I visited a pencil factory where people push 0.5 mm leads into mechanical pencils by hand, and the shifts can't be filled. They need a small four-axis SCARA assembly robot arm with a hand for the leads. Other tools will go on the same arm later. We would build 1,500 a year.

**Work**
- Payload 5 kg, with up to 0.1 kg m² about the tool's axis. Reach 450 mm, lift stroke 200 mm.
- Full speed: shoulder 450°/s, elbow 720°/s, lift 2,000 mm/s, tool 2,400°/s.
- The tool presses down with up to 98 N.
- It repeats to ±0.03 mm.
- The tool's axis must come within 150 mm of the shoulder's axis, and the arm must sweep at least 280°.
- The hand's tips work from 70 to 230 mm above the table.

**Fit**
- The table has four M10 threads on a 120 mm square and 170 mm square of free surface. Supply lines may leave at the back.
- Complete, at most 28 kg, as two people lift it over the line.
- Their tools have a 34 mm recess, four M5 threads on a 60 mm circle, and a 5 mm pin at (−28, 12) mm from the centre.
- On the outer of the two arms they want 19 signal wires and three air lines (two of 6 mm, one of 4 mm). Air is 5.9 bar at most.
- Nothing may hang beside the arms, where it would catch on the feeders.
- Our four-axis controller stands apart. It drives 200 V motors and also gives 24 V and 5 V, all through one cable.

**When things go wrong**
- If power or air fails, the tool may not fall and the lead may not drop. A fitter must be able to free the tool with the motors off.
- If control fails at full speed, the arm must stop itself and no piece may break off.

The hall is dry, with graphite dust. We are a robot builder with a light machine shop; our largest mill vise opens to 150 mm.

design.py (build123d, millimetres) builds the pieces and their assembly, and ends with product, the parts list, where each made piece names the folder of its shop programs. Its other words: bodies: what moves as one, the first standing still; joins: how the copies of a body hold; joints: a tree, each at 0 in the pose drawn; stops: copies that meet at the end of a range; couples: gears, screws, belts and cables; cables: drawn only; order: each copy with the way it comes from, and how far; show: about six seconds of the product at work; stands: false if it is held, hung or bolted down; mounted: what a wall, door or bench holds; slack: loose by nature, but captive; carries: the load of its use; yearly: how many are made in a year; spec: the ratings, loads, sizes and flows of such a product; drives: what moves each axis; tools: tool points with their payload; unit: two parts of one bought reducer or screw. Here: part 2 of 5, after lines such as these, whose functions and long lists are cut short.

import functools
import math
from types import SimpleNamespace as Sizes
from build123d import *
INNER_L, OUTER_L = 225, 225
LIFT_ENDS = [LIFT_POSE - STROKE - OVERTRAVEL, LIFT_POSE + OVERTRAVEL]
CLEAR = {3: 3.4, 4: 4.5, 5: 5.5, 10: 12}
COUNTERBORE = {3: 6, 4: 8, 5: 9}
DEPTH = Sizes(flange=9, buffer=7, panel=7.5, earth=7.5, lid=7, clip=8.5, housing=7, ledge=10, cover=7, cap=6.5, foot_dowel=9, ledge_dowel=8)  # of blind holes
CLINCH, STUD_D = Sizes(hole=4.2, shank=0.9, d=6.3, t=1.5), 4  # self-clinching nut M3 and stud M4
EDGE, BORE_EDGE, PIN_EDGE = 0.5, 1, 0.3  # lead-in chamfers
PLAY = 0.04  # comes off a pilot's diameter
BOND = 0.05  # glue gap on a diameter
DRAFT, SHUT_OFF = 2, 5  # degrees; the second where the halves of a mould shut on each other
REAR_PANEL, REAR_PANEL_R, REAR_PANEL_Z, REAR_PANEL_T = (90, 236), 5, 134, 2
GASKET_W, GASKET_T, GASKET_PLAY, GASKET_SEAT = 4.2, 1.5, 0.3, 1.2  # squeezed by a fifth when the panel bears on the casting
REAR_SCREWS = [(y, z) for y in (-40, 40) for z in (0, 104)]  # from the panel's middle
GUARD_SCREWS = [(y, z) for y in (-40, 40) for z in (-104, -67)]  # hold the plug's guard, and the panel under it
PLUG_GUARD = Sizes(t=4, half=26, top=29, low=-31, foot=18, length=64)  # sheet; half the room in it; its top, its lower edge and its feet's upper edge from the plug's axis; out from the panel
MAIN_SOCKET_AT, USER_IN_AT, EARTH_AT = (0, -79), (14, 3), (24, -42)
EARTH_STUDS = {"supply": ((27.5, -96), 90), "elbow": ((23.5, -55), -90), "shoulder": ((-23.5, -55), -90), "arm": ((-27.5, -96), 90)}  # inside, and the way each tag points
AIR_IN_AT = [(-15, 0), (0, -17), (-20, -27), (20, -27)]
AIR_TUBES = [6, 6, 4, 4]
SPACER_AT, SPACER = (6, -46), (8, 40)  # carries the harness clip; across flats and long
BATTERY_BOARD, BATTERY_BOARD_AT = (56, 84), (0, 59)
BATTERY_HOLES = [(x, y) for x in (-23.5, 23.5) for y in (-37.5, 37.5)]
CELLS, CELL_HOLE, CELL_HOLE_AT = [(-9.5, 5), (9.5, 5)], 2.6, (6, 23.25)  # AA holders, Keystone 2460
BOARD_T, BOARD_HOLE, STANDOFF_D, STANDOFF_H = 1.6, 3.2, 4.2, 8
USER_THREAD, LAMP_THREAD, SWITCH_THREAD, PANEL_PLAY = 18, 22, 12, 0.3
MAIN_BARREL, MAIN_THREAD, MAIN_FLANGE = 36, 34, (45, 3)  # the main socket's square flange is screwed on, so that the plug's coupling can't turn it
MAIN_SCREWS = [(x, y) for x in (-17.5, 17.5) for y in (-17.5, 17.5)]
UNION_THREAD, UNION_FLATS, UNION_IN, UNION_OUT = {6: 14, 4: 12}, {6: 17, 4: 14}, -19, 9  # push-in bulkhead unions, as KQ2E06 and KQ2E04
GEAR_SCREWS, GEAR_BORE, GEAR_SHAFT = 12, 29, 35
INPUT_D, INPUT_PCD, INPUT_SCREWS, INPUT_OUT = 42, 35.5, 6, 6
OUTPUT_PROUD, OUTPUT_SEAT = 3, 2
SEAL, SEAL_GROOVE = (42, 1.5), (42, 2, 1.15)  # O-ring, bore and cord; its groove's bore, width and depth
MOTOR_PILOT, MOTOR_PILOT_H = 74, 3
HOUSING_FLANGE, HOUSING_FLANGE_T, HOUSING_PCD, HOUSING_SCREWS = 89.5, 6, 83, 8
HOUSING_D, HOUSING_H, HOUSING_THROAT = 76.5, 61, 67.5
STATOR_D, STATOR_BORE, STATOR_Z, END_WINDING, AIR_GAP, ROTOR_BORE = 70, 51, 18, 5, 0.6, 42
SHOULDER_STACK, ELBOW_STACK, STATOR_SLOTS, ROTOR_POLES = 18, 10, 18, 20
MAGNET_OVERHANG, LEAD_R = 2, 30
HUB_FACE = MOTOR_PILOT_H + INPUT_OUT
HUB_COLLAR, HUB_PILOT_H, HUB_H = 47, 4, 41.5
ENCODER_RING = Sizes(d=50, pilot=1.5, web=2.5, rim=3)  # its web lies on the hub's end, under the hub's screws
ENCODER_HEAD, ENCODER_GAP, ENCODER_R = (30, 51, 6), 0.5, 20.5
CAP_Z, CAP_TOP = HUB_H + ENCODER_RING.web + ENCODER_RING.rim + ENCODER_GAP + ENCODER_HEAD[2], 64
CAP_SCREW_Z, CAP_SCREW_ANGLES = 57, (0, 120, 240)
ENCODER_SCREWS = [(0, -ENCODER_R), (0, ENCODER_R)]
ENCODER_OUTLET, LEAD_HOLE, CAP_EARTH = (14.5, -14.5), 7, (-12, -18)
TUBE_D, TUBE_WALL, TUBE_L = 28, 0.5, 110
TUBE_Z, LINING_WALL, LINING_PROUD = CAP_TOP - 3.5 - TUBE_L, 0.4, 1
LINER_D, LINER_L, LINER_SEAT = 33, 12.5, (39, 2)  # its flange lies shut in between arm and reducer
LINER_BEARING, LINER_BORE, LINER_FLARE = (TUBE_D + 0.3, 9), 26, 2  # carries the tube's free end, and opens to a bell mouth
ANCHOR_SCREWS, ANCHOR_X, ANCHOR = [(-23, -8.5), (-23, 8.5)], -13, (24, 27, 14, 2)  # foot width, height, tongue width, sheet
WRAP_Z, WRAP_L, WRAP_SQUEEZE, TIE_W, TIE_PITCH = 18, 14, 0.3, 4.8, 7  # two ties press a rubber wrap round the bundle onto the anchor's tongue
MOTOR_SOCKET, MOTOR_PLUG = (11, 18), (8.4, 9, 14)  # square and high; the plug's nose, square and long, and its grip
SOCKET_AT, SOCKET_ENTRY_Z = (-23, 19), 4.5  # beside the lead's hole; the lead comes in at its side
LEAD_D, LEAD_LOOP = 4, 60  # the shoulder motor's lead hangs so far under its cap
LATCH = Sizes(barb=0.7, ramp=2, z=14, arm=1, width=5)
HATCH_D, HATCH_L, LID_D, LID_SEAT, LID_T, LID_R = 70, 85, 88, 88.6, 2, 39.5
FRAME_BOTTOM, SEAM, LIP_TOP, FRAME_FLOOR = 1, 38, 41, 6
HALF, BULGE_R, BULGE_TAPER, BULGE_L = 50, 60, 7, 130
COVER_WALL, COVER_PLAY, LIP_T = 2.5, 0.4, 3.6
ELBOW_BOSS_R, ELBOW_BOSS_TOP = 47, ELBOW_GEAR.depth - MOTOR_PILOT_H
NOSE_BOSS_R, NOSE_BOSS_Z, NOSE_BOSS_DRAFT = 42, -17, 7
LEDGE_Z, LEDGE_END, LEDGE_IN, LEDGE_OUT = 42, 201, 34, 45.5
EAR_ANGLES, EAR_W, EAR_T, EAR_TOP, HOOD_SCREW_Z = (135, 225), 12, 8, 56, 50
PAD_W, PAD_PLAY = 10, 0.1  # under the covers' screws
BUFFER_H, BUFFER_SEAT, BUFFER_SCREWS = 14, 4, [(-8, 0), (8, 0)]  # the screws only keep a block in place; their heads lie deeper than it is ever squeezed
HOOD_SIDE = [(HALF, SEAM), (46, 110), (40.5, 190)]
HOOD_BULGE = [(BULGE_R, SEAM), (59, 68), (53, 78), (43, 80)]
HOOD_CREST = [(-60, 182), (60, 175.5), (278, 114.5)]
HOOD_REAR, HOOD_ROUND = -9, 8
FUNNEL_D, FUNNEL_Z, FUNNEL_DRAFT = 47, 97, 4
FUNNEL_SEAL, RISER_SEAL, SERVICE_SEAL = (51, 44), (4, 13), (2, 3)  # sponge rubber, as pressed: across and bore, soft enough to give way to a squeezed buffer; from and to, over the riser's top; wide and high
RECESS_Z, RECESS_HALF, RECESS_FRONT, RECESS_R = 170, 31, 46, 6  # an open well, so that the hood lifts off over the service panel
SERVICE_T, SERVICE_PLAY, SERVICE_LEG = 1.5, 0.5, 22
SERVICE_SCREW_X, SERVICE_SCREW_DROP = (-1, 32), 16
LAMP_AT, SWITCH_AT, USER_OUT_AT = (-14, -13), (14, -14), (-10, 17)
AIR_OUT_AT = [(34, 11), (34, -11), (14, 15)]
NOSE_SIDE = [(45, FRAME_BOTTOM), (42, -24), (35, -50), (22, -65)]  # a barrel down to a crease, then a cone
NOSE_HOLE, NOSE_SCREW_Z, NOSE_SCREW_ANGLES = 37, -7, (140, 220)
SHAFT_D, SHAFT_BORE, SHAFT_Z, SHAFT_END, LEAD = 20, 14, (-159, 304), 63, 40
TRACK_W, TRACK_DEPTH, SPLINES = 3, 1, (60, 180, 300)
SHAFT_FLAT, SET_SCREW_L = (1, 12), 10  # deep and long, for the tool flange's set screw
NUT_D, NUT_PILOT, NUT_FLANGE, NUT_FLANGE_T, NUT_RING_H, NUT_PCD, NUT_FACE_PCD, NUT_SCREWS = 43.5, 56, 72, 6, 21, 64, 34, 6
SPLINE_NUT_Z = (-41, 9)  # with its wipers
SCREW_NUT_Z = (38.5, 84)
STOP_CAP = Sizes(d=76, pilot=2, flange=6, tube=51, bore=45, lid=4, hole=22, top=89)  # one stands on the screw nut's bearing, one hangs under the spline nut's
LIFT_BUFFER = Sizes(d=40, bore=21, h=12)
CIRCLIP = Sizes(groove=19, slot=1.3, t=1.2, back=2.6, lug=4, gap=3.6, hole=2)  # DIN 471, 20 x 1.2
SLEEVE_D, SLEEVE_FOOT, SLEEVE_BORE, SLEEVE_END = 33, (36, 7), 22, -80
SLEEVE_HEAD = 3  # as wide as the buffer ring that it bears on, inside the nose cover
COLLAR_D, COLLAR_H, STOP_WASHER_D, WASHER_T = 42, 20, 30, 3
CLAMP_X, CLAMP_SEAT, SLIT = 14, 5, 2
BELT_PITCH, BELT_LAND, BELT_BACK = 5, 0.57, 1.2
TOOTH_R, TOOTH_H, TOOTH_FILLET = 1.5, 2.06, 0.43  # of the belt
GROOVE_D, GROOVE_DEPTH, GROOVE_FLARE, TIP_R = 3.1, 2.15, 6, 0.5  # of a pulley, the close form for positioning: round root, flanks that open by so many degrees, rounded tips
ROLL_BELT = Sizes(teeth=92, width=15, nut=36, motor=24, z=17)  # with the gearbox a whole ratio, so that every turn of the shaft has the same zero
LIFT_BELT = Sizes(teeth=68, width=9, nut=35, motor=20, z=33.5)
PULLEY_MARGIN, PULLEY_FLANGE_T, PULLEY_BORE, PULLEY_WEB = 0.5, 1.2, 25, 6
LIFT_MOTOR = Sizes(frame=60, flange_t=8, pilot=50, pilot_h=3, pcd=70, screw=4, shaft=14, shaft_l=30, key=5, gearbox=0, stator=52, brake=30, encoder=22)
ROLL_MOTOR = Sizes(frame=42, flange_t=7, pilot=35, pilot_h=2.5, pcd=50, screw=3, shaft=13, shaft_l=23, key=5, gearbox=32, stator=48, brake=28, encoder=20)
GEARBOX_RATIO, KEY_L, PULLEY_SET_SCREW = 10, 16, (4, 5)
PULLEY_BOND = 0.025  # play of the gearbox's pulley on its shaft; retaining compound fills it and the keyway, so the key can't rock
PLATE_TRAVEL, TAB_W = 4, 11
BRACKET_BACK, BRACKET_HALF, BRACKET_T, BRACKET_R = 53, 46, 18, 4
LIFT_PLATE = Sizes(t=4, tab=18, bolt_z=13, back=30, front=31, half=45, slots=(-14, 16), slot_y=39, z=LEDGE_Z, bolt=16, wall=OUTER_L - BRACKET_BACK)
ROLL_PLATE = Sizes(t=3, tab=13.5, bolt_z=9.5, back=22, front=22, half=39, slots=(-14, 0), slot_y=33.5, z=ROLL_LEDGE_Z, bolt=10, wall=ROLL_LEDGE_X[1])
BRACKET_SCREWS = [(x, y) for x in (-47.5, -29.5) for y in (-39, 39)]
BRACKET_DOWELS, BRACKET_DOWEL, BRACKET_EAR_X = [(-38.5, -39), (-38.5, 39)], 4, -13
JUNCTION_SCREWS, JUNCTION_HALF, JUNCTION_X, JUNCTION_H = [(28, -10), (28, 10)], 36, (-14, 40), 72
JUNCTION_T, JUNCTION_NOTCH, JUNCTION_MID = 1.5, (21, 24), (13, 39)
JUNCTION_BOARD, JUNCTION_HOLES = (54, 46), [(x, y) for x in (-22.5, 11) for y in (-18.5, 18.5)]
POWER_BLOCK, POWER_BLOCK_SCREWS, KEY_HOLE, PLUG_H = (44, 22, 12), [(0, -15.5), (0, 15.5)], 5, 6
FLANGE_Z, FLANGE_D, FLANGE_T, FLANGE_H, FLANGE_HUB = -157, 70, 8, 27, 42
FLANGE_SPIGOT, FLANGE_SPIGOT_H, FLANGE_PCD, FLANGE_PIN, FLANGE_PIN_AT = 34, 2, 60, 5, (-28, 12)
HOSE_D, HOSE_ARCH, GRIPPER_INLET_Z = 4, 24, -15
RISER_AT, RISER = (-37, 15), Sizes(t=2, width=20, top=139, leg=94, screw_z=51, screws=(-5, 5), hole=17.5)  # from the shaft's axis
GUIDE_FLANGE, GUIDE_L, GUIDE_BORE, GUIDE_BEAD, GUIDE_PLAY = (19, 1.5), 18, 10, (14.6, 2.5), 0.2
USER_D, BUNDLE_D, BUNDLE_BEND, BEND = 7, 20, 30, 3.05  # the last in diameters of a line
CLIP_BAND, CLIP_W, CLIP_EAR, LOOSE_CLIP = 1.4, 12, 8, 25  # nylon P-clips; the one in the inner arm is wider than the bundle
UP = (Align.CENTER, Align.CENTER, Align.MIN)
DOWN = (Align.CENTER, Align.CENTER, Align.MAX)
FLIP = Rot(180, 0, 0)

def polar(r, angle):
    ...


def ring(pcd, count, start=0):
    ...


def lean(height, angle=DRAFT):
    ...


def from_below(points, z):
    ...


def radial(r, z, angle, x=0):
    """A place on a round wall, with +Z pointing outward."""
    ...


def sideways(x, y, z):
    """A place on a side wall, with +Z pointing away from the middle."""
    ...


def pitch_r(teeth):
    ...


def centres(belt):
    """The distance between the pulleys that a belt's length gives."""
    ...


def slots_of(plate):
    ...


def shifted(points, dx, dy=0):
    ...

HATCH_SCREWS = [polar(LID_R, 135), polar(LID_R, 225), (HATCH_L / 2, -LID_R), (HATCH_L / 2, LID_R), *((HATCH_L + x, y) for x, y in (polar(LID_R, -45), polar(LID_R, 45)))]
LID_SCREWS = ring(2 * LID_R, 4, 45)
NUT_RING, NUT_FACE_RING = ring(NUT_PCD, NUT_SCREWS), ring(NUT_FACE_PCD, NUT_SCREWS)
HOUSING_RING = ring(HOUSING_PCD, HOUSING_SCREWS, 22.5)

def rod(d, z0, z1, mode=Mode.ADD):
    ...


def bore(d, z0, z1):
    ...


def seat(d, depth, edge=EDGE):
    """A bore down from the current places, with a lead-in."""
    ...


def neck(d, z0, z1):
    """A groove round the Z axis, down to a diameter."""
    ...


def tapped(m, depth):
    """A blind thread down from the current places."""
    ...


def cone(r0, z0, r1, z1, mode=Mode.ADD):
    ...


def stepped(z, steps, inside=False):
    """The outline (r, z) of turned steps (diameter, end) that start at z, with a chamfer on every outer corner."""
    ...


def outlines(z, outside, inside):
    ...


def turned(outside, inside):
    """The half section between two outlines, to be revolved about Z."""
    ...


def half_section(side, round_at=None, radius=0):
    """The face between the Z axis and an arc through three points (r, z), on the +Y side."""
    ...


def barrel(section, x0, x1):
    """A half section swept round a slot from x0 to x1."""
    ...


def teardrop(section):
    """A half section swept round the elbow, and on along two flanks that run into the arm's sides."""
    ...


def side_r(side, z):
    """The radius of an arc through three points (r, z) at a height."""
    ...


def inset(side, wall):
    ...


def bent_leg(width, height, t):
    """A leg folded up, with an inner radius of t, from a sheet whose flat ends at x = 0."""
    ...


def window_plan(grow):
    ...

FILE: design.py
def hood_shape(wall):
    """The hood's outside, or with its wall the room in it."""
    with BuildPart() as body:
        add(barrel(half_section(inset(HOOD_SIDE, wall)), HOOD_REAR, OUTER_L))
        with BuildSketch(Plane.XZ):
            with BuildLine():
                crest = [(x, z - wall) for x, z in HOOD_CREST]
                ThreePointArc(*crest)
                Polyline(crest[-1], (crest[-1][0], 0), (crest[0][0], 0), crest[0])
            make_face()
        extrude(amount=BULGE_R, both=True, mode=Mode.INTERSECT)
        fillet(body.faces().sort_by(Axis.Z)[-1].edges(), HOOD_ROUND - wall)
        with BuildSketch(Plane.YZ, mode=Mode.PRIVATE) as section:
            low, knee, shoulder, top = HOOD_BULGE
            with BuildLine():
                Polyline((0, SEAM), (low[0] - wall, SEAM), (knee[0] - wall, knee[1] - wall / 3), (shoulder[0] - wall * 0.6, shoulder[1] - wall * 0.9), (top[0] - 5, top[1] - wall), (0, top[1] - wall), close=True)
            make_face()
            fillet(section.vertices().sort_by(Axis.X)[-3:-1], 6 - wall)
        add(teardrop(section.sketch.face()))
    return body.part


def recess_plan(grow, z=0):
    with BuildSketch(Plane.XY.offset(z)) as plan:
        half, front = RECESS_HALF + grow, RECESS_FRONT + grow
        with BuildLine():
            ThreePointArc((HOOD_REAR, half), (HOOD_REAR - half, 0), (HOOD_REAR, -half))
            Polyline((HOOD_REAR, -half), (front, -half), (front, half), (HOOD_REAR, half))
        make_face()
        fillet(plan.vertices().group_by(Axis.X)[-1], RECESS_R + grow)
    return plan.sketch


def funnel(grow, mode):
    with Locations((OUTER_L, 0, 0)):
        cone(FUNNEL_D / 2 + grow, FUNNEL_Z, FUNNEL_D / 2 + grow + lean(60, FUNNEL_DRAFT), FUNNEL_Z + 60, mode)


def funnel_rim(builder):
    return [edge for edge in builder.faces().filter_by(GeomType.CONE).sort_by_distance((OUTER_L, 0, FUNNEL_Z))[0].edges() if edge.bounding_box().min.Z > FUNNEL_Z + 1]


def riser_hole():
    with Locations((OUTER_L + RISER_AT[0], RISER_AT[1], 0)):
        cone(RISER.hole / 2, RISER.top - 1, RISER.hole / 2 + lean(20, SHUT_OFF), RISER.top + 19, Mode.SUBTRACT)


@functools.cache
def hood_outside():
    """What the cavity leaves free: the hood's body less its funnel, its well and the hole for the hose."""
    with BuildPart() as body:
        add(hood_shape(0))
        funnel(0, Mode.SUBTRACT)
        fillet(funnel_rim(body), COVER_WALL)
        extrude(recess_plan(0, RECESS_Z), 20, dir=(0, 0, 1), taper=-3, mode=Mode.SUBTRACT)
        riser_hole()
    return body.part


@functools.cache
def hood_room():
    with BuildPart() as room:
        add(hood_shape(COVER_WALL))
        funnel(COVER_WALL, Mode.SUBTRACT)
        fillet(funnel_rim(room), 1)
        for side in (-1, 1):  # pads that bear on the nut bracket
            with Locations(Pos(OUTER_L + BRACKET_EAR_X, side * (BRACKET_HALF + PAD_PLAY), HOOD_SCREW_Z) * Rot(0, 0, 90 - 90 * side) * Rot(0.5, 0, 0) * Pos(0, 0, -PAD_W / 2)):
                Box(PAD_W, COVER_WALL, 30, align=(Align.CENTER, Align.MIN, Align.MIN), mode=Mode.SUBTRACT)
        extrude(recess_plan(COVER_WALL, RECESS_Z), 20, dir=(0, 0, 1), taper=-3, mode=Mode.SUBTRACT)
        riser_hole()
    return room.part


HOOD_HOLES = [*(radial(BULGE_R - (BULGE_R - HOOD_BULGE[1][0]) * (HOOD_SCREW_Z - 2.85 - SEAM) / (HOOD_BULGE[1][1] - SEAM), HOOD_SCREW_Z, angle) for angle in EAR_ANGLES),
              *(sideways(OUTER_L + BRACKET_EAR_X, side * side_r(HOOD_SIDE, HOOD_SCREW_Z - 2.85), HOOD_SCREW_Z) for side in (-1, 1))]


def make_hood():
    with BuildPart() as hood:
        add(hood_outside())
        add(hood_room(), mode=Mode.SUBTRACT)
        with Locations(*HOOD_HOLES):
            bore(CLEAR[3], -2 * COVER_WALL, 1)
    return hood.part


def make_funnel_seal():
    """Stands on the upper stop cap, under the rim of the hood's funnel."""
    with BuildPart() as seal:
        rod(FUNNEL_SEAL[0], 0, FUNNEL_Z - STOP_CAP.top)
        bore(FUNNEL_SEAL[1], 0, FUNNEL_Z - STOP_CAP.top)
    return seal.part


def make_riser_seal():
    """Fills the hood's hole round the hose's union; origin on the riser's top."""
    (low, high), r = RISER_SEAL, RISER.hole / 2 + 0.2
    with BuildPart() as seal:
        cone(r + lean(low + 1, SHUT_OFF), low, r + lean(high + 1, SHUT_OFF), high)
        bore(HOSE_D + 5.5, low, high)
    return seal.part


def service_seal_outline():
    with BuildSketch() as outline:
        add(recess_plan(0))
        add(recess_plan(-SERVICE_SEAL[0]), mode=Mode.SUBTRACT)
    return outline.sketch


def make_service_seal():
    """Lies on the service panel, against the wall of the hood's well."""
    return sheet(service_seal_outline(), SERVICE_SEAL[1])


def nose_section(wall):
    """Half the nose cover's outside, or with its wall half the room in it."""
    side = [(r - wall * k, z + wall * j) for (r, z), k, j in zip(NOSE_SIDE, (1, 0.98, 0.92, 0.45), (0, 0.2, 0.45, 1))]
    with BuildSketch(Plane.XZ) as section:
        with BuildLine():
            ThreePointArc(*side[:3])
            Polyline(side[2], side[3], (0, side[3][1]), (0, FRAME_BOTTOM), side[0])
        make_face()
        fillet(section.vertices().sort_by_distance(side[2])[0], 6 - wall)
    return section.sketch


COVER_HOLES = [radial(side_r(NOSE_SIDE[:3], NOSE_SCREW_Z + 2.85), NOSE_SCREW_Z, angle) for angle in NOSE_SCREW_ANGLES]


def nose_room():
    with BuildPart() as room:
        revolve(nose_section(COVER_WALL), Axis.Z)
        with Locations(*[radial(NOSE_BOSS_R + PAD_PLAY, FRAME_BOTTOM, angle) * Rot(0, NOSE_BOSS_DRAFT, 0) for angle in NOSE_SCREW_ANGLES]):  # pads that bear on the boss
            Box(70, PAD_W, COVER_WALL, align=UP, mode=Mode.SUBTRACT)
    return room.part


def make_nose_cover():
    with BuildPart() as cover:
        revolve(nose_section(0), Axis.Z)
        add(nose_room(), mode=Mode.SUBTRACT)
        bore(NOSE_HOLE, NOSE_SIDE[-1][1], NOSE_SIDE[-1][1] + COVER_WALL)
        with Locations(*COVER_HOLES):
            bore(CLEAR[3], -2 * COVER_WALL, 1)
    return cover.part


# ---- Shoulder and elbow drives ----
def make_reducer_housing(gear):
    with BuildPart() as housing:
        rod(gear.body, MOTOR_PILOT_H - gear.depth, gear.out_z - OUTPUT_PROUD)
        rod(MOTOR_PILOT, -gear.depth, 0)
        chamfer(housing.edges().group_by(Axis.Z)[0] + housing.edges().group_by(Axis.Z)[-1], 0.8)
        rod(gear.flange, 0, gear.flange_t)
        with Locations(*ring(gear.pcd, GEAR_SCREWS)):
            bore(gear.screw + 0.5, 0, gear.flange_t)
        if gear.body > HOUSING_PCD:
            with Locations(*from_below(HOUSING_RING, MOTOR_PILOT_H - gear.depth)):
                bore(3, -8, 0)
        bore(gear.out_d + 0.9, 2, gear.out_z)  # the output turns in here, on crossed rollers
        bore(GEAR_SHAFT + 0.9, -gear.depth, 2)
    return housing.part


def make_reducer_output(gear):
    with BuildPart() as output:
        revolve(turned(*outlines(2.3, [(gear.out_d, gear.out_z)], [(GEAR_SHAFT + 0.9, gear.out_z)])), Axis.Z)
        with Locations(*ring(gear.out_pcd, gear.out_n)):
            bore(4, gear.out_z - 9, gear.out_z)
    return output.part


def make_wave_generator(gear):
    end = -gear.depth - INPUT_OUT
    with BuildPart() as shaft:
        revolve(turned(*outlines(end, [(INPUT_D, -gear.depth - 0.4), (GEAR_SHAFT, gear.out_z - 0.5)], [(GEAR_BORE, gear.out_z - 0.5)])), Axis.Z)
        with Locations(*HUB_RING):
            bore(3, end, -gear.depth - 0.4)
    return shaft.part


MAGNET_Z = STATOR_Z - MAGNET_OVERHANG
HOUSING_LINES = outlines(0, [(HOUSING_FLANGE, HOUSING_FLANGE_T), (HOUSING_D, HOUSING_H)], [(MOTOR_PILOT, MOTOR_PILOT_H + 0.5), (HOUSING_THROAT, STATOR_Z), (STATOR_D + BOND, HOUSING_H)])
HUB_LINES = outlines(HUB_FACE - HUB_PILOT_H, [(HUB_COLLAR, MAGNET_Z), (ROTOR_BORE - BOND, HUB_H)], [(INPUT_D, HUB_FACE), (GEAR_BORE, HUB_H)])
HUB_RING = ring(INPUT_PCD, INPUT_SCREWS)
TUBE_END, ENCODER_SEAT = TUBE_Z + TUBE_L + EDGE, CAP_Z + 6
CAP_LINES = outlines(CAP_Z, [(STATOR_D, HOUSING_H), (HOUSING_D, CAP_TOP)], [(TUBE_D + BOND, TUBE_END), (TUBE_D - 2 * TUBE_WALL, CAP_TOP)])
LINER_LINES = (stepped(0.1, [(LINER_SEAT[0] - 0.5, LINER_SEAT[1]), (LINER_D + 0.08, LINER_L)]),
               stepped(0.1, [LINER_BEARING, (LINER_BORE, LINER_L)], True)[:-2] + [(LINER_BORE / 2, LINER_L - LINER_FLARE), (LINER_BORE / 2 + LINER_FLARE, LINER_L)])
CAP_HOLES = [radial(HOUSING_D / 2, CAP_SCREW_Z, angle) for angle in CAP_SCREW_ANGLES]
CAP_THREADS = [radial(STATOR_D / 2, CAP_SCREW_Z, angle) for angle in CAP_SCREW_ANGLES]


def make_motor_housing():
    with BuildPart() as housing:
        revolve(turned(*HOUSING_LINES), Axis.Z)
        with Locations(*HOUSING_RING):
            bore(CLEAR[3], 0, HOUSING_FLANGE_T)
        with Locations(*CAP_HOLES):
            bore(CLEAR[3], -5, 0)
    return housing.part


def make_rotor_hub():
    with BuildPart() as hub:
        revolve(turned(*HUB_LINES), Axis.Z)
        with Locations(*HUB_RING):
            bore(CLEAR[3], HUB_FACE, HUB_H)
    return hub.part


def make_motor_cap():
    with BuildPart() as cap:
        revolve(turned(*CAP_LINES), Axis.Z)
        with Locations(*ENCODER_SCREWS):
            bore(CLEAR[3], CAP_Z, CAP_TOP)
            bore(COUNTERBORE[3], ENCODER_SEAT, CAP_TOP)
        with Locations(ENCODER_OUTLET, (-LEAD_R, 0)):
            bore(LEAD_HOLE, CAP_Z, CAP_TOP)
        with Locations(*ANCHOR_SCREWS, *JUNCTION_SCREWS):
            bore(3, CAP_Z, CAP_TOP)
        with Locations(*CAP_THREADS):
            tapped(3, DEPTH.cap)
        with Locations(CAP_EARTH):
            bore(4, CAP_Z, CAP_TOP)
    return cap.part


def make_cable_tube():
    with BuildPart() as tube:
        rod(TUBE_D, 0, TUBE_L)
        bore(TUBE_D - 2 * TUBE_WALL, 0, TUBE_L)
    return tube.part


def make_tube_lining():
    """Keeps the harness off the metal of tube and cap."""
    d = TUBE_D - 2 * TUBE_WALL - BOND
    with BuildPart() as lining:
        rod(d, TUBE_Z, CAP_TOP + LINING_PROUD)
        bore(d - 2 * LINING_WALL, TUBE_Z, CAP_TOP + LINING_PROUD)
    return lining.part


def make_lead_grommet():
    with BuildPart() as grommet:
        rod(LEAD_HOLE + 0.4, CAP_Z - 1, CAP_TOP + 1)
        bore(LEAD_D, CAP_Z - 1, CAP_TOP + 1)
    return grommet.part


def make_cable_liner():
    with BuildPart() as liner:
        revolve(turned(*LINER_LINES), Axis.Z)
    return liner.part


def stator_slots(stack, mode):
    with PolarLocations(LEAD_R, STATOR_SLOTS):
        Box(5, 5, stack, align=UP, mode=mode)


def make_stator(stack):
    with BuildPart() as stator:
        revolve(turned(*outlines(0, [(STATOR_D, stack)], [(STATOR_BORE, stack)])), Axis.Z)
        stator_slots(stack, Mode.SUBTRACT)
    return stator.part


def make_windings(stack):
    with BuildPart() as windings:
        for z in (-END_WINDING, stack):
            revolve(turned(*outlines(z, [(STATOR_D - 4, z + END_WINDING)], [(STATOR_BORE + 2.6, z + END_WINDING)])), Axis.Z)
        stator_slots(stack, Mode.ADD)
    return windings.part


def make_rotor(stack):
    with BuildPart() as rotor:
        revolve(turned(*outlines(0, [(STATOR_BORE - 2 * AIR_GAP, stack + 2 * MAGNET_OVERHANG)], [(ROTOR_BORE, stack + 2 * MAGNET_OVERHANG)])), Axis.Z)
        with PolarLocations(STATOR_BORE / 2 - AIR_GAP, ROTOR_POLES):  # between the magnets
            Box(5, 0.6, stack + 2 * MAGNET_OVERHANG, align=UP, mode=Mode.SUBTRACT)
    return rotor.part


def make_encoder_ring():
    """Origin on the face that bears on the hub."""
    top = ENCODER_RING.web + ENCODER_RING.rim
    with BuildPart() as disc:
        revolve(turned(*outlines(-ENCODER_RING.pilot, [(ENCODER_RING.d, top)], [(ROTOR_BORE, 0), (GEAR_BORE, ENCODER_RING.web), (ROTOR_BORE, top)])), Axis.Z)
        with Locations(*HUB_RING):
            bore(CLEAR[3], 0, ENCODER_RING.web)
    return disc.part


def make_encoder_head():
    with BuildPart() as head:
        rod(ENCODER_HEAD[1], -ENCODER_HEAD[2], 0)
        bore(ENCODER_HEAD[0], -ENCODER_HEAD[2], 0)
        with Locations(*ENCODER_SCREWS):
            bore(3, -5, 0)
        with Locations(ENCODER_OUTLET):
            rod(LEAD_HOLE - 1, 0, 6)
    return head.part


def make_output_seal():
    with BuildPart() as seal:
        Torus(sum(SEAL) / 2, SEAL[1] / 2)
    return seal.part


def make_buffer(stop):
    """Origin in the middle of the face that lies on the abutment."""
    with BuildPart() as buffer:
        with BuildSketch():
            RectangleRounded(stop.length, BUFFER_H, 1)
            pierce((CLEAR[3], BUFFER_SCREWS))
        extrude(amount=stop.t)
        with Locations(*BUFFER_SCREWS):
            bore(COUNTERBORE[3], BUFFER_SEAT, stop.t)
    return buffer.part


def keyed_square(size, z):
    """The section of the motor plug's nose; one corner is cut off as a key."""
    with BuildSketch(Plane.XY.offset(z)) as section:
        with Locations(SOCKET_AT):
            Rectangle(size, size)
        chamfer(section.vertices().sort_by_distance((0, 0))[0], size / 4)
    return section.sketch


def latch_section(*corners):
    """Adds a section (outward, up) to the side of the motor's socket or plug that faces the rear window."""
    with BuildSketch(Plane.XZ.offset(-SOCKET_AT[1]), mode=Mode.PRIVATE) as section:
        Polygon(*[(SOCKET_AT[0] - MOTOR_SOCKET[0] / 2 - out, z) for out, z in corners], align=None)
    extrude(section.sketch, LATCH.width / 2, both=True)


SOCKET_ENTRY, SOCKET_GRIP = Pos(*SOCKET_AT, 0) * radial(MOTOR_SOCKET[0] / 2, SOCKET_ENTRY_Z, 0), 4


def make_motor_socket():
    """Origin on the cap's axis; it takes the screws that hold the harness anchor at the elbow."""
    with BuildPart() as socket:
        with BuildSketch():
            with Locations((SOCKET_AT[0], -ANCHOR[0] / 2)):
                RectangleRounded(MOTOR_SOCKET[0], ANCHOR[0] / 2 + SOCKET_AT[1], 2, align=(Align.CENTER, Align.MIN))
            pierce((CLEAR[3], ANCHOR_SCREWS), (LEAD_HOLE + 2, [(-LEAD_R, 0)]))
        extrude(amount=ANCHOR[3])
        with Locations(SOCKET_AT):
            Box(MOTOR_SOCKET[0], *MOTOR_SOCKET, align=UP)
        with Locations(SOCKET_ENTRY):
            bore(LEAD_D + 0.2, -SOCKET_GRIP, 0)
        extrude(keyed_square(MOTOR_PLUG[0] + 0.1, MOTOR_SOCKET[1]), -MOTOR_PLUG[1] - 0.5, mode=Mode.SUBTRACT)
        latch_section((0, LATCH.z), (LATCH.barb, LATCH.z), (0, LATCH.z + LATCH.ramp))
    return socket.part


def make_motor_plug():
    with BuildPart() as plug:
        extrude(keyed_square(MOTOR_PLUG[0], MOTOR_SOCKET[1]), -MOTOR_PLUG[1])
        chamfer(plug.edges().group_by(Axis.Z)[0], EDGE)
        with Locations((*SOCKET_AT, MOTOR_SOCKET[1])):
            Box(MOTOR_SOCKET[0], MOTOR_SOCKET[0], MOTOR_PLUG[2], align=UP)
        inner, root, hook = LATCH.barb + 0.1, MOTOR_SOCKET[1] + MOTOR_PLUG[2], LATCH.z - 0.1
        outer, tip = inner + LATCH.arm, hook - LATCH.ramp
        latch_section((0, root), (0, root - 2), (inner, root - 2), (inner, hook), (0.1, hook), (inner, tip), (outer, tip), (outer, root))
    return plug.part


# ---- Lids, panels and cable holders ----
def lid_outline(length, screws):
    with BuildSketch() as outline:
        with Locations((length / 2, 0)):
            SlotCenterToCenter(length, LID_D) if length else Circle(LID_D / 2)
        with Locations(*screws):
            Circle(CLEAR[3] / 2, mode=Mode.SUBTRACT)
    return outline.sketch


def sheet(outline, thickness):
    with BuildPart() as piece:
        extrude(outline, thickness, dir=(0, 0, 1))
    return piece.part


def make_shoulder_lid():
    return sheet(lid_outline(HATCH_L, HATCH_SCREWS), LID_T)


def make_elbow_lid():
    return sheet(lid_outline(0, LID_SCREWS), LID_T)


def pierce(*holes):
    for d, points in holes:
        with Locations(*points):
            Circle(d / 2, mode=Mode.SUBTRACT)


BATTERY_POSTS, SOCKET_NUTS = shifted(BATTERY_HOLES, *BATTERY_BOARD_AT), shifted(MAIN_SCREWS, *MAIN_SOCKET_AT)
STUD_HOLES = [EARTH_AT, *(at for at, _ in EARTH_STUDS.values())]


def union_holes(places):
    return [(UNION_THREAD[tube] + PANEL_PLAY, [at]) for tube, at in zip(AIR_TUBES, places)]


def rear_panel_outline():
    with BuildSketch() as outline:
        RectangleRounded(*REAR_PANEL, REAR_PANEL_R)
        pierce((CLEAR[4], REAR_SCREWS + GUARD_SCREWS), (CLEAR[5], [SPACER_AT]), (MAIN_BARREL + PANEL_PLAY, [MAIN_SOCKET_AT]), (USER_THREAD + PANEL_PLAY, [USER_IN_AT]), *union_holes(AIR_IN_AT))
    return outline.sketch


def make_rear_panel():
    with BuildPart() as panel:
        extrude(rear_panel_outline(), REAR_PANEL_T)
        with Locations(*BATTERY_POSTS):
            bore(STANDOFF_D, 0, REAR_PANEL_T)
        with Locations(*SOCKET_NUTS):
            bore(CLINCH.hole, 0, REAR_PANEL_T)
        with Locations(*STUD_HOLES):
            bore(STUD_D, 0, REAR_PANEL_T)
    return panel.part


def gasket_outline():
    with BuildSketch() as outline:
        add(window_plan(GASKET_W))
        add(window_plan(0), mode=Mode.SUBTRACT)
    return outline.sketch


def make_panel_gasket():
    return sheet(gasket_outline(), GASKET_T)


def make_plug_guard():
    """A roof and two cheeks over the main plug, open below, and behind for its cable; origin on the panel's face, in the socket's middle."""
    t, half, width = PLUG_GUARD.t, PLUG_GUARD.half, PLUG_GUARD.foot - PLUG_GUARD.low
    bend_x, middle = half + 2 * t, (PLUG_GUARD.foot + PLUG_GUARD.low) / 2
    with BuildPart() as guard:
        with BuildSketch(Plane.XY.offset(2 * t)):
            with Locations((0, PLUG_GUARD.top)):
                RectangleRounded(2 * (half + t), 80, 2 * t, align=(Align.CENTER, Align.MAX))
            with Locations((0, PLUG_GUARD.top - t)):
                RectangleRounded(2 * half, 100, t, align=(Align.CENTER, Align.MAX), mode=Mode.SUBTRACT)
            with Locations((0, PLUG_GUARD.low)):
                Rectangle(100, 100, align=(Align.CENTER, Align.MAX), mode=Mode.SUBTRACT)
        extrude(amount=PLUG_GUARD.length - 2 * t)
        with Locations(*[Pos(side * bend_x, middle, 0) * Rot(0, 0, 90 + side * 90) for side in (-1, 1)]):  # its feet
            add(bent_leg(width, 3 * t, t))
            Box(REAR_PANEL[0] / 2 - bend_x, width, t, align=(Align.MAX, Align.CENTER, Align.MIN))
        with Locations(*shifted(GUARD_SCREWS, 0, -MAIN_SOCKET_AT[1])):
            bore(CLEAR[4], 0, t)
    return guard.part


SERVICE_Z = RECESS_Z - SERVICE_PLAY
SERVICE_HALF = JUNCTION_HALF - JUNCTION_T  # its legs go between the junction bracket's walls
SERVICE_BEND_Y = SERVICE_HALF - 2 * SERVICE_T
SERVICE_LEG_X = (HOOD_REAR, RECESS_FRONT - RECESS_R)
SERVICE_HOLES = [sideways(x, side * SERVICE_HALF, -SERVICE_SCREW_DROP) for side in (-1, 1) for x in SERVICE_SCREW_X]


def service_panel_outline():
    with BuildSketch() as outline:
        add(recess_plan(SERVICE_BEND_Y - RECESS_HALF))
        pierce((LAMP_THREAD + PANEL_PLAY, [LAMP_AT]), (SWITCH_THREAD + PANEL_PLAY, [SWITCH_AT]), (USER_THREAD + PANEL_PLAY, [USER_OUT_AT]), *union_holes(AIR_OUT_AT))
    return outline.sketch


def make_service_panel():
    """Origin on its top."""
    with BuildPart() as panel:
        extrude(service_panel_outline(), SERVICE_T, dir=(0, 0, -1))
        with Locations(*[Pos(sum(SERVICE_LEG_X) / 2, side * SERVICE_BEND_Y, 0) * Rot(0, 0, side * 90) * FLIP for side in (-1, 1)]):
            add(bent_leg(SERVICE_LEG_X[1] - SERVICE_LEG_X[0], SERVICE_LEG, SERVICE_T))
        with Locations(*SERVICE_HOLES):
            bore(CLINCH.hole, -SERVICE_T, 0)
    return panel.part


def board_outline(size, holes, *more):
    with BuildSketch() as outline:
        Rectangle(*size)
        pierce((BOARD_HOLE, holes), *more)
    return outline.sketch


def make_battery_board():
    holder_holes = [at for side in (-1, 1) for at in shifted(CELLS, side * CELL_HOLE_AT[0], side * CELL_HOLE_AT[1])]
    return sheet(board_outline(BATTERY_BOARD, BATTERY_HOLES, (CELL_HOLE, holder_holes)), BOARD_T)


def make_junction_board():
    return sheet(board_outline(JUNCTION_BOARD, JUNCTION_HOLES), BOARD_T)


ANCHOR_BEND_X = ANCHOR_X - 2 * ANCHOR[3]


def anchor_foot():
    with BuildSketch() as foot:
        with Locations((ANCHOR_BEND_X, 0)):
            Rectangle(LEAD_R + ANCHOR_BEND_X - 2, ANCHOR[0], align=(Align.MAX, Align.CENTER))
        fillet(foot.vertices(), 2)
        pierce((CLEAR[3], ANCHOR_SCREWS), (LEAD_HOLE + 2, [(-LEAD_R, 0)]))
    return foot.sketch


def make_harness_anchor():
    with BuildPart() as anchor:
        extrude(anchor_foot(), ANCHOR[3])
        with Locations((ANCHOR_BEND_X, 0, 0)):
            add(bent_leg(ANCHOR[2], ANCHOR[1], ANCHOR[3]))
    return anchor.part


def make_harness_wrap():
    """Pads the lines where they are tied; origin in its middle."""
    with BuildPart() as wrap:
        rod(2 * (WRAP_SQUEEZE - ANCHOR_X), -WRAP_L / 2, WRAP_L / 2)
        bore(BUNDLE_D, -WRAP_L / 2, WRAP_L / 2)
    return wrap.part


def make_cable_tie():
    """Origin in the bundle's middle."""
    leave = 180 - 2 * math.degrees(math.atan(ANCHOR[2] / 2 / -ANCHOR_X))
    with BuildPart() as tie:
        for grow, mode in ((1.2, Mode.ADD), (0, Mode.SUBTRACT)):
            back, half, r = ANCHOR_X - ANCHOR[3] - grow, ANCHOR[2] / 2 + grow, grow - ANCHOR_X
            with BuildSketch():
                with BuildLine():
                    Polyline(polar(r, leave), (ANCHOR_X, half), (back, half), (back, -half), (ANCHOR_X, -half), polar(r, -leave))
                    ThreePointArc(polar(r, -leave), (r, 0), polar(r, leave))
                make_face()
            extrude(amount=TIE_W / 2, both=True, mode=mode)
        with Locations((ANCHOR_X - ANCHOR[3] - 0.5, 0, 0)):
            Box(5, 6, TIE_W + 2, align=(Align.MAX, Align.CENTER, Align.CENTER))
    return tie.part


def clip_axis(d):
    return -d / 2 - CLIP_EAR, d / 2 + CLIP_BAND


def make_harness_clip(d):
    """Nylon P-clip; origin under its screw, the cable along X."""
    with BuildPart() as clip:
        with BuildSketch(Plane.YZ):
            with Locations(clip_axis(d)):
                Circle(d / 2 + CLIP_BAND)
            with Locations((CLIP_W / 2, 0)):
                Rectangle(d / 2 + CLIP_EAR + CLIP_W / 2 - 1, 2 * CLIP_BAND, align=(Align.MAX, Align.MIN))
            with Locations(clip_axis(d)):
                Circle(d / 2, mode=Mode.SUBTRACT)
        extrude(amount=CLIP_W / 2, both=True)
        bore(5.3, 0, 2 * CLIP_BAND)
    return clip.part


def make_clip_spacer():
    with BuildPart() as spacer:
        with BuildSketch():
            RegularPolygon(SPACER[0] / 2, 6, major_radius=False)
        extrude(amount=SPACER[1])
        with Locations(*SPACER_ENDS):
            bore(5, -10, 0)
    return spacer.part


SPACER_ENDS = [FLIP, Pos(0, 0, SPACER[1])]
WALL_SCREW_Z = SERVICE_Z - SERVICE_SCREW_DROP - ELBOW_BOSS_TOP - CAP_TOP
WALL_HOLES = [sideways(x, side * JUNCTION_HALF, WALL_SCREW_Z) for side in (-1, 1) for x in SERVICE_SCREW_X]
JUNCTION_BEND_Y = JUNCTION_HALF - 2 * JUNCTION_T
BOARD_WALL = Location(Plane((JUNCTION_MID[0], JUNCTION_HALF, JUNCTION_MID[1]), x_dir=(1, 0, 0), z_dir=(0, -1, 0)))
BLOCK_WALL = Location(Plane((JUNCTION_MID[0], JUNCTION_T - JUNCTION_HALF, JUNCTION_MID[1]), x_dir=(-1, 0, 0), z_dir=(0, 1, 0)))

def junction_floor():
    with BuildSketch() as floor:
        with Locations((JUNCTION_X[0], 0)):
            Rectangle(JUNCTION_X[1] - JUNCTION_X[0], 2 * JUNCTION_BEND_Y, align=(Align.MIN, Align.CENTER))
        with Locations((JUNCTION_NOTCH[0], 0)):
            RectangleRounded(60, 2 * JUNCTION_NOTCH[1], 4, align=(Align.MAX, Align.CENTER), mode=Mode.SUBTRACT)
        pierce((CLEAR[3], JUNCTION_SCREWS))
    return floor.sketch


def make_junction_bracket():
    with BuildPart() as bracket:
        extrude(junction_floor(), JUNCTION_T)
        with Locations(*[Pos(JUNCTION_MID[0], side * JUNCTION_BEND_Y, 0) * Rot(0, 0, side * 90) for side in (-1, 1)]):
            add(bent_leg(JUNCTION_X[1] - JUNCTION_X[0], JUNCTION_H, JUNCTION_T))
        with Locations(*[BOARD_WALL * Pos(x, y, 0) for x, y in JUNCTION_HOLES]):
            bore(STANDOFF_D, 0, JUNCTION_T)
        with Locations(*[BLOCK_WALL * Pos(x, y, 0) for x, y in POWER_BLOCK_SCREWS]):
            bore(CLEAR[3], -JUNCTION_T, 0)
        with Locations(*[BLOCK_WALL * Pos(-x, y, 0) for x, y in JUNCTION_HOLES]):  # the key reaches the board's screws through these
            bore(KEY_HOLE, -JUNCTION_T, 0)
        with Locations(*WALL_HOLES):
            bore(CLEAR[3], -JUNCTION_T, 0)
    return bracket.part


def make_power_block():
    with BuildPart() as block:
        Box(*POWER_BLOCK, align=UP)
        with GridLocations(POWER_BLOCK[0] / 4, 0, 3, 1):  # between its plugs
            with Locations((0, 0, POWER_BLOCK[2])):
                Box(1, POWER_BLOCK[1], 3, align=DOWN, mode=Mode.SUBTRACT)
        with BuildSketch():
            SlotCenterToCenter(2 * POWER_BLOCK_SCREWS[1][1], 9, rotation=90)
            pierce((3, POWER_BLOCK_SCREWS))
        extrude(amount=5)
    return block.part


# ---- Lift and roll ----
STOP_Z = STOP_CAP.top + LIFT_BUFFER.h
TOP_COLLAR_Z = STOP_Z - LIFT_ENDS[0]
LOW_COLLAR_Z = SLEEVE_END - WASHER_T - LIFT_ENDS[1] - COLLAR_H
TOP_CIRCLIP, LOW_CIRCLIP = Pos(0, 0, TOP_COLLAR_Z + COLLAR_H), Pos(0, 0, LOW_COLLAR_Z) * Rot(0, 180, 0)  # one behind each collar
SPLINE_TRACKS = [polar(SHAFT_D / 2 + TRACK_W / 2 - TRACK_DEPTH + 0.2, angle) for angle in SPLINES]


def make_shaft():
    """Ball screw spline shaft: two ball tracks of LEAD, three straight tracks from end to end, a lower end of 20 h7 with a flat, and a circlip's groove at either end."""
    r, start, turn = SHAFT_D / 2, SHAFT_Z[0] + SHAFT_END, 180 * TRACK_W / LEAD
    with BuildSketch() as section:
        with BuildLine():
            for angle in (0, 180):
                ThreePointArc(polar(r, angle - turn), polar(r - TRACK_DEPTH, angle), polar(r, angle + turn))
                ThreePointArc(polar(r, angle + turn), polar(r, angle + 90), polar(r, angle + 180 - turn))
        make_face()
    with BuildPart() as pitch:
        add(Solid.extrude_linear_with_rotation(section.sketch.face(), (0, 0, 0), (0, 0, LEAD / 2), 180))
        bore(SHAFT_BORE, -1, LEAD)
        with Locations(*SPLINE_TRACKS):
            bore(TRACK_W, -1, LEAD)
    lengths = [Pos(0, 0, start + k * LEAD / 2) * pitch.part for k in range(round((SHAFT_Z[1] - start) / (LEAD / 2)))]
    with BuildPart() as end:
        rod(SHAFT_D, SHAFT_Z[0], start)
        chamfer(end.edges().group_by(Axis.Z)[0], BORE_EDGE)
        bore(SHAFT_BORE, SHAFT_Z[0], start)
        with Locations(*SPLINE_TRACKS):
            bore(TRACK_W, SHAFT_Z[0], start)
        with Locations(Pos(0, 0, FLANGE_Z) * SET_SCREW_SEAT):
            Box(SHAFT_FLAT[1], SHAFT_D, SHAFT_FLAT[0], align=UP, mode=Mode.SUBTRACT)
        neck(CIRCLIP.groove, LOW_COLLAR_Z - CIRCLIP.slot, LOW_COLLAR_Z)
    with BuildPart() as top:
        add(lengths.pop())
        neck(CIRCLIP.groove, TOP_COLLAR_Z + COLLAR_H, TOP_COLLAR_Z + COLLAR_H + CIRCLIP.slot)
        with BuildSketch(Plane.XZ):
            with Locations((r + 0.2, SHAFT_Z[1])):
                RegularPolygon(EDGE + 0.2, 4)
        revolve(axis=Axis.Z, mode=Mode.SUBTRACT)
        bead = SHAFT_Z[1] - GUIDE_L
        bore(GUIDE_BEAD[0] + GUIDE_PLAY, bead - GUIDE_PLAY, bead + GUIDE_BEAD[1] + GUIDE_PLAY)  # the hose guide snaps in here
    with BuildPart() as shaft:
        add(end.part.fuse(*lengths, top.part, glue=True), clean=False)
    return shaft.part


def make_circlip():
    inner, across = CIRCLIP.groove / 2, (CIRCLIP.gap + CIRCLIP.lug) / 2
    with BuildPart() as clip:
        with BuildSketch() as flat:
            with Locations((0, 0.2 * CIRCLIP.back)):  # it thins toward its lugs
                Circle(inner + 0.8 * CIRCLIP.back)
            with Locations((-across, -0.6 * inner), (across, -0.6 * inner)):
                Rectangle(CIRCLIP.lug, inner + CIRCLIP.lug, align=(Align.CENTER, Align.MAX))
            Circle(inner + CIRCLIP.lug, mode=Mode.INTERSECT)
            Circle(inner, mode=Mode.SUBTRACT)
            Rectangle(CIRCLIP.gap, inner + 2 * CIRCLIP.lug, align=(Align.CENTER, Align.MAX), mode=Mode.SUBTRACT)
            fillet(flat.vertices(), 0.15 * CIRCLIP.back)
            down = math.sqrt((inner + CIRCLIP.lug - CIRCLIP.hole) ** 2 - across**2)
            pierce((CIRCLIP.hole, [(-across, -down), (across, -down)]))
        extrude(amount=CIRCLIP.t)
    return clip.part


def make_nut_bearing():
    """The flanged outer ring in which a nut turns; origin on the flange's seat."""
    with BuildPart() as bearing:
        revolve(turned(*outlines(NUT_FLANGE_T - NUT_RING_H, [(NUT_PILOT, 0), (NUT_FLANGE, NUT_FLANGE_T)], [(NUT_D + 0.1, NUT_FLANGE_T)])), Axis.Z)
        with Locations(*NUT_RING):
            bore(CLEAR[4], 0, NUT_FLANGE_T)
    return bearing.part


def make_screw_nut():
    low, high = SCREW_NUT_Z
    with BuildPart() as nut:
        revolve(turned(*outlines(low - 3, [(PULLEY_BORE - PLAY, low), (NUT_D, high)], [(SHAFT_D + 0.1, high)])), Axis.Z)
        with Locations(*NUT_FACE_RING):
            bore(3, low, low + 8)
    return nut.part


def make_spline_nut():
    low, high = SPLINE_NUT_Z
    with BuildPart() as nut:
        revolve(turned(*outlines(low, [(NUT_D, high), (PULLEY_BORE - PLAY, high + 3)], [(SHAFT_D + 0.1, high + 3)])), Axis.Z)
        with Locations(*NUT_FACE_RING):
            bore(3, high - 8, high)
        with Locations(*SPLINE_TRACKS):  # rows of balls
            rod(TRACK_W - 0.1, low, high)
    return nut.part


BEARING_TOP = LEDGE_Z + BRACKET_T + NUT_FLANGE_T
STOP_CAP_LINES = outlines(BEARING_TOP - STOP_CAP.pilot, [(STOP_CAP.d, BEARING_TOP + STOP_CAP.flange), (STOP_CAP.tube, STOP_CAP.top)],
                          [(NUT_FLANGE + 0.1, BEARING_TOP), (STOP_CAP.bore, STOP_CAP.top - STOP_CAP.lid), (STOP_CAP.hole, STOP_CAP.top)])


def make_stop_cap():
    """Bridges a turning nut, so that a collar lands on a buffer that stands still."""
    with BuildPart() as cap:
        revolve(turned(*STOP_CAP_LINES), Axis.Z)
        with Locations(*NUT_RING):
            bore(CLEAR[4], BEARING_TOP, BEARING_TOP + STOP_CAP.flange)
    return cap.part


def make_lift_buffer():
    with BuildPart() as buffer:
        rod(LIFT_BUFFER.d, 0, LIFT_BUFFER.h)
        bore(LIFT_BUFFER.bore, 0, LIFT_BUFFER.h)
    return buffer.part


LOW_STOP = Pos(0, 0, NOSE_BOSS_Z - NUT_FLANGE_T + BEARING_TOP) * FLIP  # turns cap and buffer over, onto the spline nut's bearing
SLEEVE_TOP = LOW_STOP.position.Z - STOP_Z
SLEEVE_LINES = outlines(SLEEVE_END, [(SLEEVE_FOOT[0], SLEEVE_TOP - SLEEVE_HEAD), (LIFT_BUFFER.d, SLEEVE_TOP)], [(SLEEVE_BORE, SLEEVE_TOP)])
SLEEVE_NECK = (SLEEVE_D, SLEEVE_END + SLEEVE_FOOT[1], SLEEVE_TOP - SLEEVE_HEAD)


def make_stop_sleeve():
    """A plunger: the lower collar pushes it up through the nose cover, into the buffer ring."""
    with BuildPart() as sleeve:
        revolve(turned(*SLEEVE_LINES), Axis.Z)
        neck(*SLEEVE_NECK)
    return sleeve.part


def pulley_r(teeth):
    return pitch_r(teeth) - BELT_LAND


def pulley_face(belt):
    return belt.width + 2 * PULLEY_MARGIN


def root_r(teeth):
    """The circle on which the middles of the grooves' round roots lie."""
    return pulley_r(teeth) - GROOVE_DEPTH + GROOVE_D / 2


def pulley_outline(teeth, start=0):
    """HTD 5M grooves: a round root, flared flanks, and a radius on every tip."""
    (out, across), mouth = polar(GROOVE_D / 2, 90 + GROOVE_FLARE), lean(GROOVE_DEPTH, GROOVE_FLARE)
    with BuildSketch() as groove:
        with BuildLine():
            ThreePointArc((out, across), (-GROOVE_D / 2, 0), (out, -across))
            Polyline((out, -across), (out + GROOVE_DEPTH, -across - mouth), (out + GROOVE_DEPTH, across + mouth), (out, across))
        make_face()
    with BuildSketch() as outline:
        with Locations(Rot(0, 0, start)):
            Circle(pulley_r(teeth))
        with PolarLocations(root_r(teeth), teeth, start_angle=start):
            add(groove.sketch, mode=Mode.SUBTRACT)
        fillet([v for v in outline.vertices() if v.center().length > root_r(teeth) + TIP_R], TIP_R)
    return outline.sketch


def nut_pulley(belt):
    """Origin on the face that bears on the nut."""
    with BuildPart() as pulley:
        extrude(pulley_outline(belt.nut), pulley_face(belt), dir=(0, 0, 1))
        with Locations(FLIP):
            seat(PULLEY_BORE, pulley_face(belt))
        with Locations(*NUT_FACE_RING):
            bore(CLEAR[3], 0, PULLEY_WEB)
            bore(COUNTERBORE[3], PULLEY_WEB, pulley_face(belt))
    return pulley.part


def make_roll_pulley():
    return nut_pulley(ROLL_BELT)


def make_lift_pulley():
    return nut_pulley(LIFT_BELT)


def pulley_hub(motor):
    """Length and diameter of a motor pulley's hub; the gearbox's pulley has none, and takes its set screw between two teeth."""
    return (0, 0) if motor.gearbox else (8, 24)


def far_groove(belt):
    """The angle of the motor pulley's groove that lies farthest from the nut."""
    return 180 + 180 / belt.motor * (belt.teeth % 2)


def set_screw_place(belt, motor):
    length, _ = pulley_hub(motor)
    return radial(motor.shaft / 2 + PULLEY_SET_SCREW[1], -pulley_face(belt) / 2 - PULLEY_FLANGE_T - length / 2 if length else 0, far_groove(belt))


def make_motor_pulley(belt, motor):
    """Origin in the middle of the teeth."""
    half, (length, hub) = pulley_face(belt) / 2, pulley_hub(motor)
    with BuildPart() as pulley:
        extrude(pulley_outline(belt.motor, far_groove(belt)), half, both=True)
        for z in (-half - PULLEY_FLANGE_T, half):
            rod(2 * pulley_r(belt.motor) + 4.4, z, z + PULLEY_FLANGE_T)
        if length:
            rod(hub, -half - PULLEY_FLANGE_T - length, -half)
        bore(motor.shaft + (PULLEY_BOND if motor.gearbox else 0), -30, 30)
        Box(motor.shaft / 2 + 0.45 * motor.key, motor.key, 60, align=(Align.MIN, Align.CENTER, Align.CENTER), mode=Mode.SUBTRACT)
        with Locations(set_screw_place(belt, motor)):
            bore(PULLEY_SET_SCREW[0], -PULLEY_SET_SCREW[1] - 1, 8)
    return pulley.part


def make_belt(belt):
    """Origin on the nut's axis, in the middle of the width; the motor lies toward -X."""
    c, r0, r1 = centres(belt), pitch_r(belt.nut), pitch_r(belt.motor)
    slant = math.asin((r0 - r1) / c)
    wrap0, run, wrap1 = r0 * (math.pi / 2 + slant), c * math.cos(slant), r1 * (math.pi / 2 - slant)
    step = 2 * (wrap0 + run + wrap1) / belt.teeth

    def point(s, out):
        """s along the pitch line from the nut's far side, and out from it."""
        side, s = math.copysign(1, s), abs(s)
        if s > wrap0 + run + wrap1:
            return point(side * (s - 2 * (wrap0 + run + wrap1)), out)
        along = min(max(s - wrap0, 0), run)
        angle = min(s, wrap0) / r0 + max(s - wrap0 - run, 0) / r1
        r = r0 + (r1 - r0) * along / run + out
        return -c * along / run + r * math.cos(angle), side * r * math.sin(angle)

    land, bevel = TOOTH_R + TOOTH_FILLET, TOOTH_FILLET * (1 - math.sqrt(0.5))
    flank = [(land, 0), (TOOTH_R + bevel, bevel), (TOOTH_R, TOOTH_FILLET)]  # along the belt from a tooth's middle, depth under the land
    tooth = [(-u, depth) for u, depth in flank] + [(0, TOOTH_H)] + flank[::-1]
    teeth = [[point(k * step + u, -BELT_LAND - depth) for u, depth in tooth] for k in range(-belt.teeth // 2, belt.teeth // 2)]
    inside = [edge for dots, following in zip(teeth, teeth[1:] + teeth[:1])
              for edge in (*(Edge.make_three_point_arc(*dots[k : k + 3]) for k in (0, 2, 4)), Edge.make_line(dots[-1], following[0]))]
    a, b = point(wrap0, BELT_BACK), point(wrap0 + run, BELT_BACK)
    with BuildLine() as back:
        ThreePointArc((a[0], -a[1]), point(0, BELT_BACK), a)
        Line(a, b)
        ThreePointArc(b, (-c - r1 - BELT_BACK, 0), (b[0], -b[1]))
        Line((b[0], -b[1]), (a[0], -a[1]))
    with BuildPart() as band:
        extrude(Pos(0, 0, -belt.width / 2) * Face(back.wire(), [Wire(inside)]), belt.width, dir=(0, 0, 1))
    return band.part


def motor_screws(motor):
    return ring(motor.pcd, 4, 45)


def motor_stack(motor):
    """Where gearbox, stator, brake and encoder end, up from the flange's face."""
    return [motor.gearbox, motor.gearbox + motor.stator, motor.gearbox + motor.stator + motor.brake, motor.gearbox + motor.stator + motor.brake + motor.encoder]


def outlet(motor, part):
    """Where the lead of a motor's stator (1), brake (2) or encoder (3) leaves, toward -X."""
    return -4, (motor.frame / 2 + 4) * (-1 if part == 1 else 1), motor_stack(motor)[part] - (8, 8, 22, 14)[part]


def make_motor_part(motor, part):
    """Gearbox (0), stator (1), brake (2) or encoder (3) of a servo motor; origin on the flange's face, shaft down."""
    z0, z1 = ([0] + motor_stack(motor))[part : part + 2]
    with BuildPart() as case:
        with BuildSketch(Plane.XY.offset(z0)):
            RectangleRounded(motor.frame, motor.frame, 3)
            with PolarLocations(motor.pcd / 2 + 10, 4, start_angle=45):  # room for the flange's screws
                SlotCenterToCenter(20, 2 * motor.screw + 0.4, mode=Mode.SUBTRACT)
        extrude(amount=z1 - z0)
        if z0 == 0:
            with BuildSketch():
                RectangleRounded(motor.frame, motor.frame, 3)
                pierce((CLEAR[motor.screw], motor_screws(motor)))
            extrude(amount=motor.flange_t)
            rod(motor.pilot, -motor.pilot_h, 0)
        if part:
            with Locations(outlet(motor, part)):
                Box(14, 8, 9, align=(Align.MIN, Align.CENTER, Align.CENTER))
        bore(motor.shaft + 0.1, -motor.pilot_h, z1 - 5 * (part == 3))
        bore(motor.frame * 0.55 + 1, z0 + 9, z1 - 7)
    return case.part


def key_z(belt, plate):
    return belt.z - plate.z - plate.t


def key_place(motor, belt, plate):
    return Pos(motor.shaft / 2 - 0.6 * motor.key, 0, key_z(belt, plate)) * Rot(0, 90, 0)


def make_key(motor):
    with BuildPart() as key:
        with BuildSketch():
            SlotOverall(KEY_L, motor.key)
        extrude(amount=motor.key)
    return key.part


def make_motor_shaft(motor, parts, key=None):
    """The shaft in those parts of a servo motor, with the magnets, brake disc, code disc or planet carrier that each holds."""
    ends = [0] + motor_stack(motor)
    with BuildPart() as shaft:
        rod(motor.shaft, -motor.shaft_l if key else ends[parts[0]] - 5.5, ends[parts[-1] + 1] - 6)
        chamfer(shaft.edges().group_by(Axis.Z)[0], EDGE)
        for part in parts:
            rod(motor.frame * 0.55, ends[part] + 9.5, ends[part + 1] - 7.5)
        if key:
            add(key * make_key(motor), mode=Mode.SUBTRACT)
    return shaft.part


def plate_outline(plate, motor):
    with BuildSketch() as outline:
        with Locations((-plate.back, 0)):
            Rectangle(plate.back + plate.front, 2 * plate.half, align=(Align.MIN, Align.CENTER))
        fillet(outline.vertices().group_by(Axis.X)[0], 4)
        Circle(motor.pilot / 2 + 0.15, mode=Mode.SUBTRACT)
        with Locations(*slots_of(plate)):
            SlotCenterToCenter(PLATE_TRAVEL, CLEAR[4], mode=Mode.SUBTRACT)
    return outline.sketch


def tab_ys(plate):
    return [side * (plate.half - TAB_W / 2) for side in (-1, 1)]


def bolt_places(plate, x):
    return [Pos(x, y, plate.bolt_z) * Rot(0, -90, 0) for y in tab_ys(plate)]


def motor_plate(plate, motor):
    with BuildPart() as piece:
        extrude(plate_outline(plate, motor), plate.t)
        with Locations(*[(plate.front, y, 0) for y in tab_ys(plate)]):  # for the tension bolts
            add(bent_leg(TAB_W, plate.tab, plate.t))
        with Locations(*bolt_places(plate, plate.front + plate.t)):
            bore(motor.screw, -plate.t, 0)
        with Locations(*motor_screws(motor)):
            bore(motor.screw, 0, plate.t)
    return piece.part


def make_lift_motor_plate():
    return motor_plate(LIFT_PLATE, LIFT_MOTOR)


def make_roll_motor_plate():
    return motor_plate(ROLL_PLATE, ROLL_MOTOR)


def bracket_outline():
    with BuildSketch() as outline:
        Circle(BRACKET_HALF)
        Rectangle(BRACKET_BACK, 2 * BRACKET_HALF, align=(Align.MAX, Align.CENTER))
        fillet(outline.vertices().group_by(Axis.X)[0], BRACKET_R)
    return outline.sketch


BRACKET_EARS = [sideways(BRACKET_EAR_X, side * BRACKET_HALF, HOOD_SCREW_Z - LEDGE_Z) for side in (-1, 1)]
RISER_THREADS = [Pos(-BRACKET_BACK, RISER_AT[1] + y, RISER.screw_z - LEDGE_Z) * Rot(0, -90, 0) for y in RISER.screws]


def make_nut_bracket():
    with BuildPart() as bracket:
        extrude(bracket_outline(), BRACKET_T)
        with Locations((0, 0, BRACKET_T)):
            seat(NUT_PILOT, BRACKET_T, BORE_EDGE)
            with Locations(*NUT_RING):
                tapped(4, DEPTH.flange)
        with Locations(*BRACKET_SCREWS):
            bore(CLEAR[4], 0, BRACKET_T)
        with Locations(*BRACKET_DOWELS):
            bore(BRACKET_DOWEL, 0, BRACKET_T)
        with Locations(*BRACKET_EARS):
            tapped(3, DEPTH.cover)
        with Locations(*RISER_THREADS):
            tapped(4, DEPTH.flange)
    return bracket.part


RISER_BEND_X = BRACKET_BACK + RISER_AT[0] - RISER.t


def riser_top():
    with BuildSketch() as top:
        Circle(RISER.width / 2)
        Rectangle(RISER_BEND_X, RISER.width, align=(Align.MIN, Align.CENTER))
        pierce((UNION_THREAD[HOSE_D] + PANEL_PLAY, [(0, 0)]))
    return top.sketch


def make_riser_bracket():
    """Drawn upside down; origin on the union's axis. Its leg is screwed to the nut bracket's back."""
    with BuildPart() as bracket:
        extrude(riser_top(), RISER.t)
        with Locations((RISER_BEND_X, 0, 0)):
            add(bent_leg(RISER.width, RISER.leg, RISER.t))
        with Locations(*[Pos(RISER_BEND_X + RISER.t, y, RISER.top - RISER.screw_z) * Rot(0, 90, 0) for y in RISER.screws]):
            bore(CLEAR[4], 0, RISER.t)
    return bracket.part


# ---- Collars, tool flange and hand ----
COLLAR_LINES = outlines(0, [(COLLAR_D, COLLAR_H)], [(SHAFT_D, COLLAR_H)])
FLANGE_LINES = outlines(-FLANGE_SPIGOT_H, [(FLANGE_SPIGOT - PLAY, 0), (FLANGE_D, FLANGE_T), (FLANGE_HUB, FLANGE_H)], [(SHAFT_D, FLANGE_H)])
COLLAR_SCREW_Z, FLANGE_SCREW_Z = COLLAR_H / 2, (FLANGE_T + FLANGE_H) / 2
SET_SCREW_SEAT, SET_SCREW_HOLE = radial(SHAFT_D / 2 - SHAFT_FLAT[0], FLANGE_SCREW_Z, 180), radial(FLANGE_HUB / 2, FLANGE_SCREW_Z, 180)


def clamp_place(z):
    return sideways(CLAMP_X, -CLAMP_SEAT, z)


def slit_and_screw(z):
    """A slit toward +X, and an M5 screw's hole across it."""
    Box(FLANGE_D, SLIT, 100, align=(Align.MIN, Align.CENTER, Align.CENTER), mode=Mode.SUBTRACT)
    with Locations(clamp_place(z)):
        bore(COUNTERBORE[5], 0, 20)
        bore(CLEAR[5], -CLAMP_SEAT, 0)
        bore(5, -30, 0)


def make_stop_collar():
    with BuildPart() as collar:
        revolve(turned(*COLLAR_LINES), Axis.Z)
        slit_and_screw(COLLAR_SCREW_Z)
    return collar.part


STOP_WASHER = (STOP_WASHER_D, SHAFT_D + 1)


def make_stop_washer():
    with BuildPart() as washer:
        rod(STOP_WASHER[0], 0, WASHER_T)
        bore(STOP_WASHER[1], 0, WASHER_T)
    return washer.part
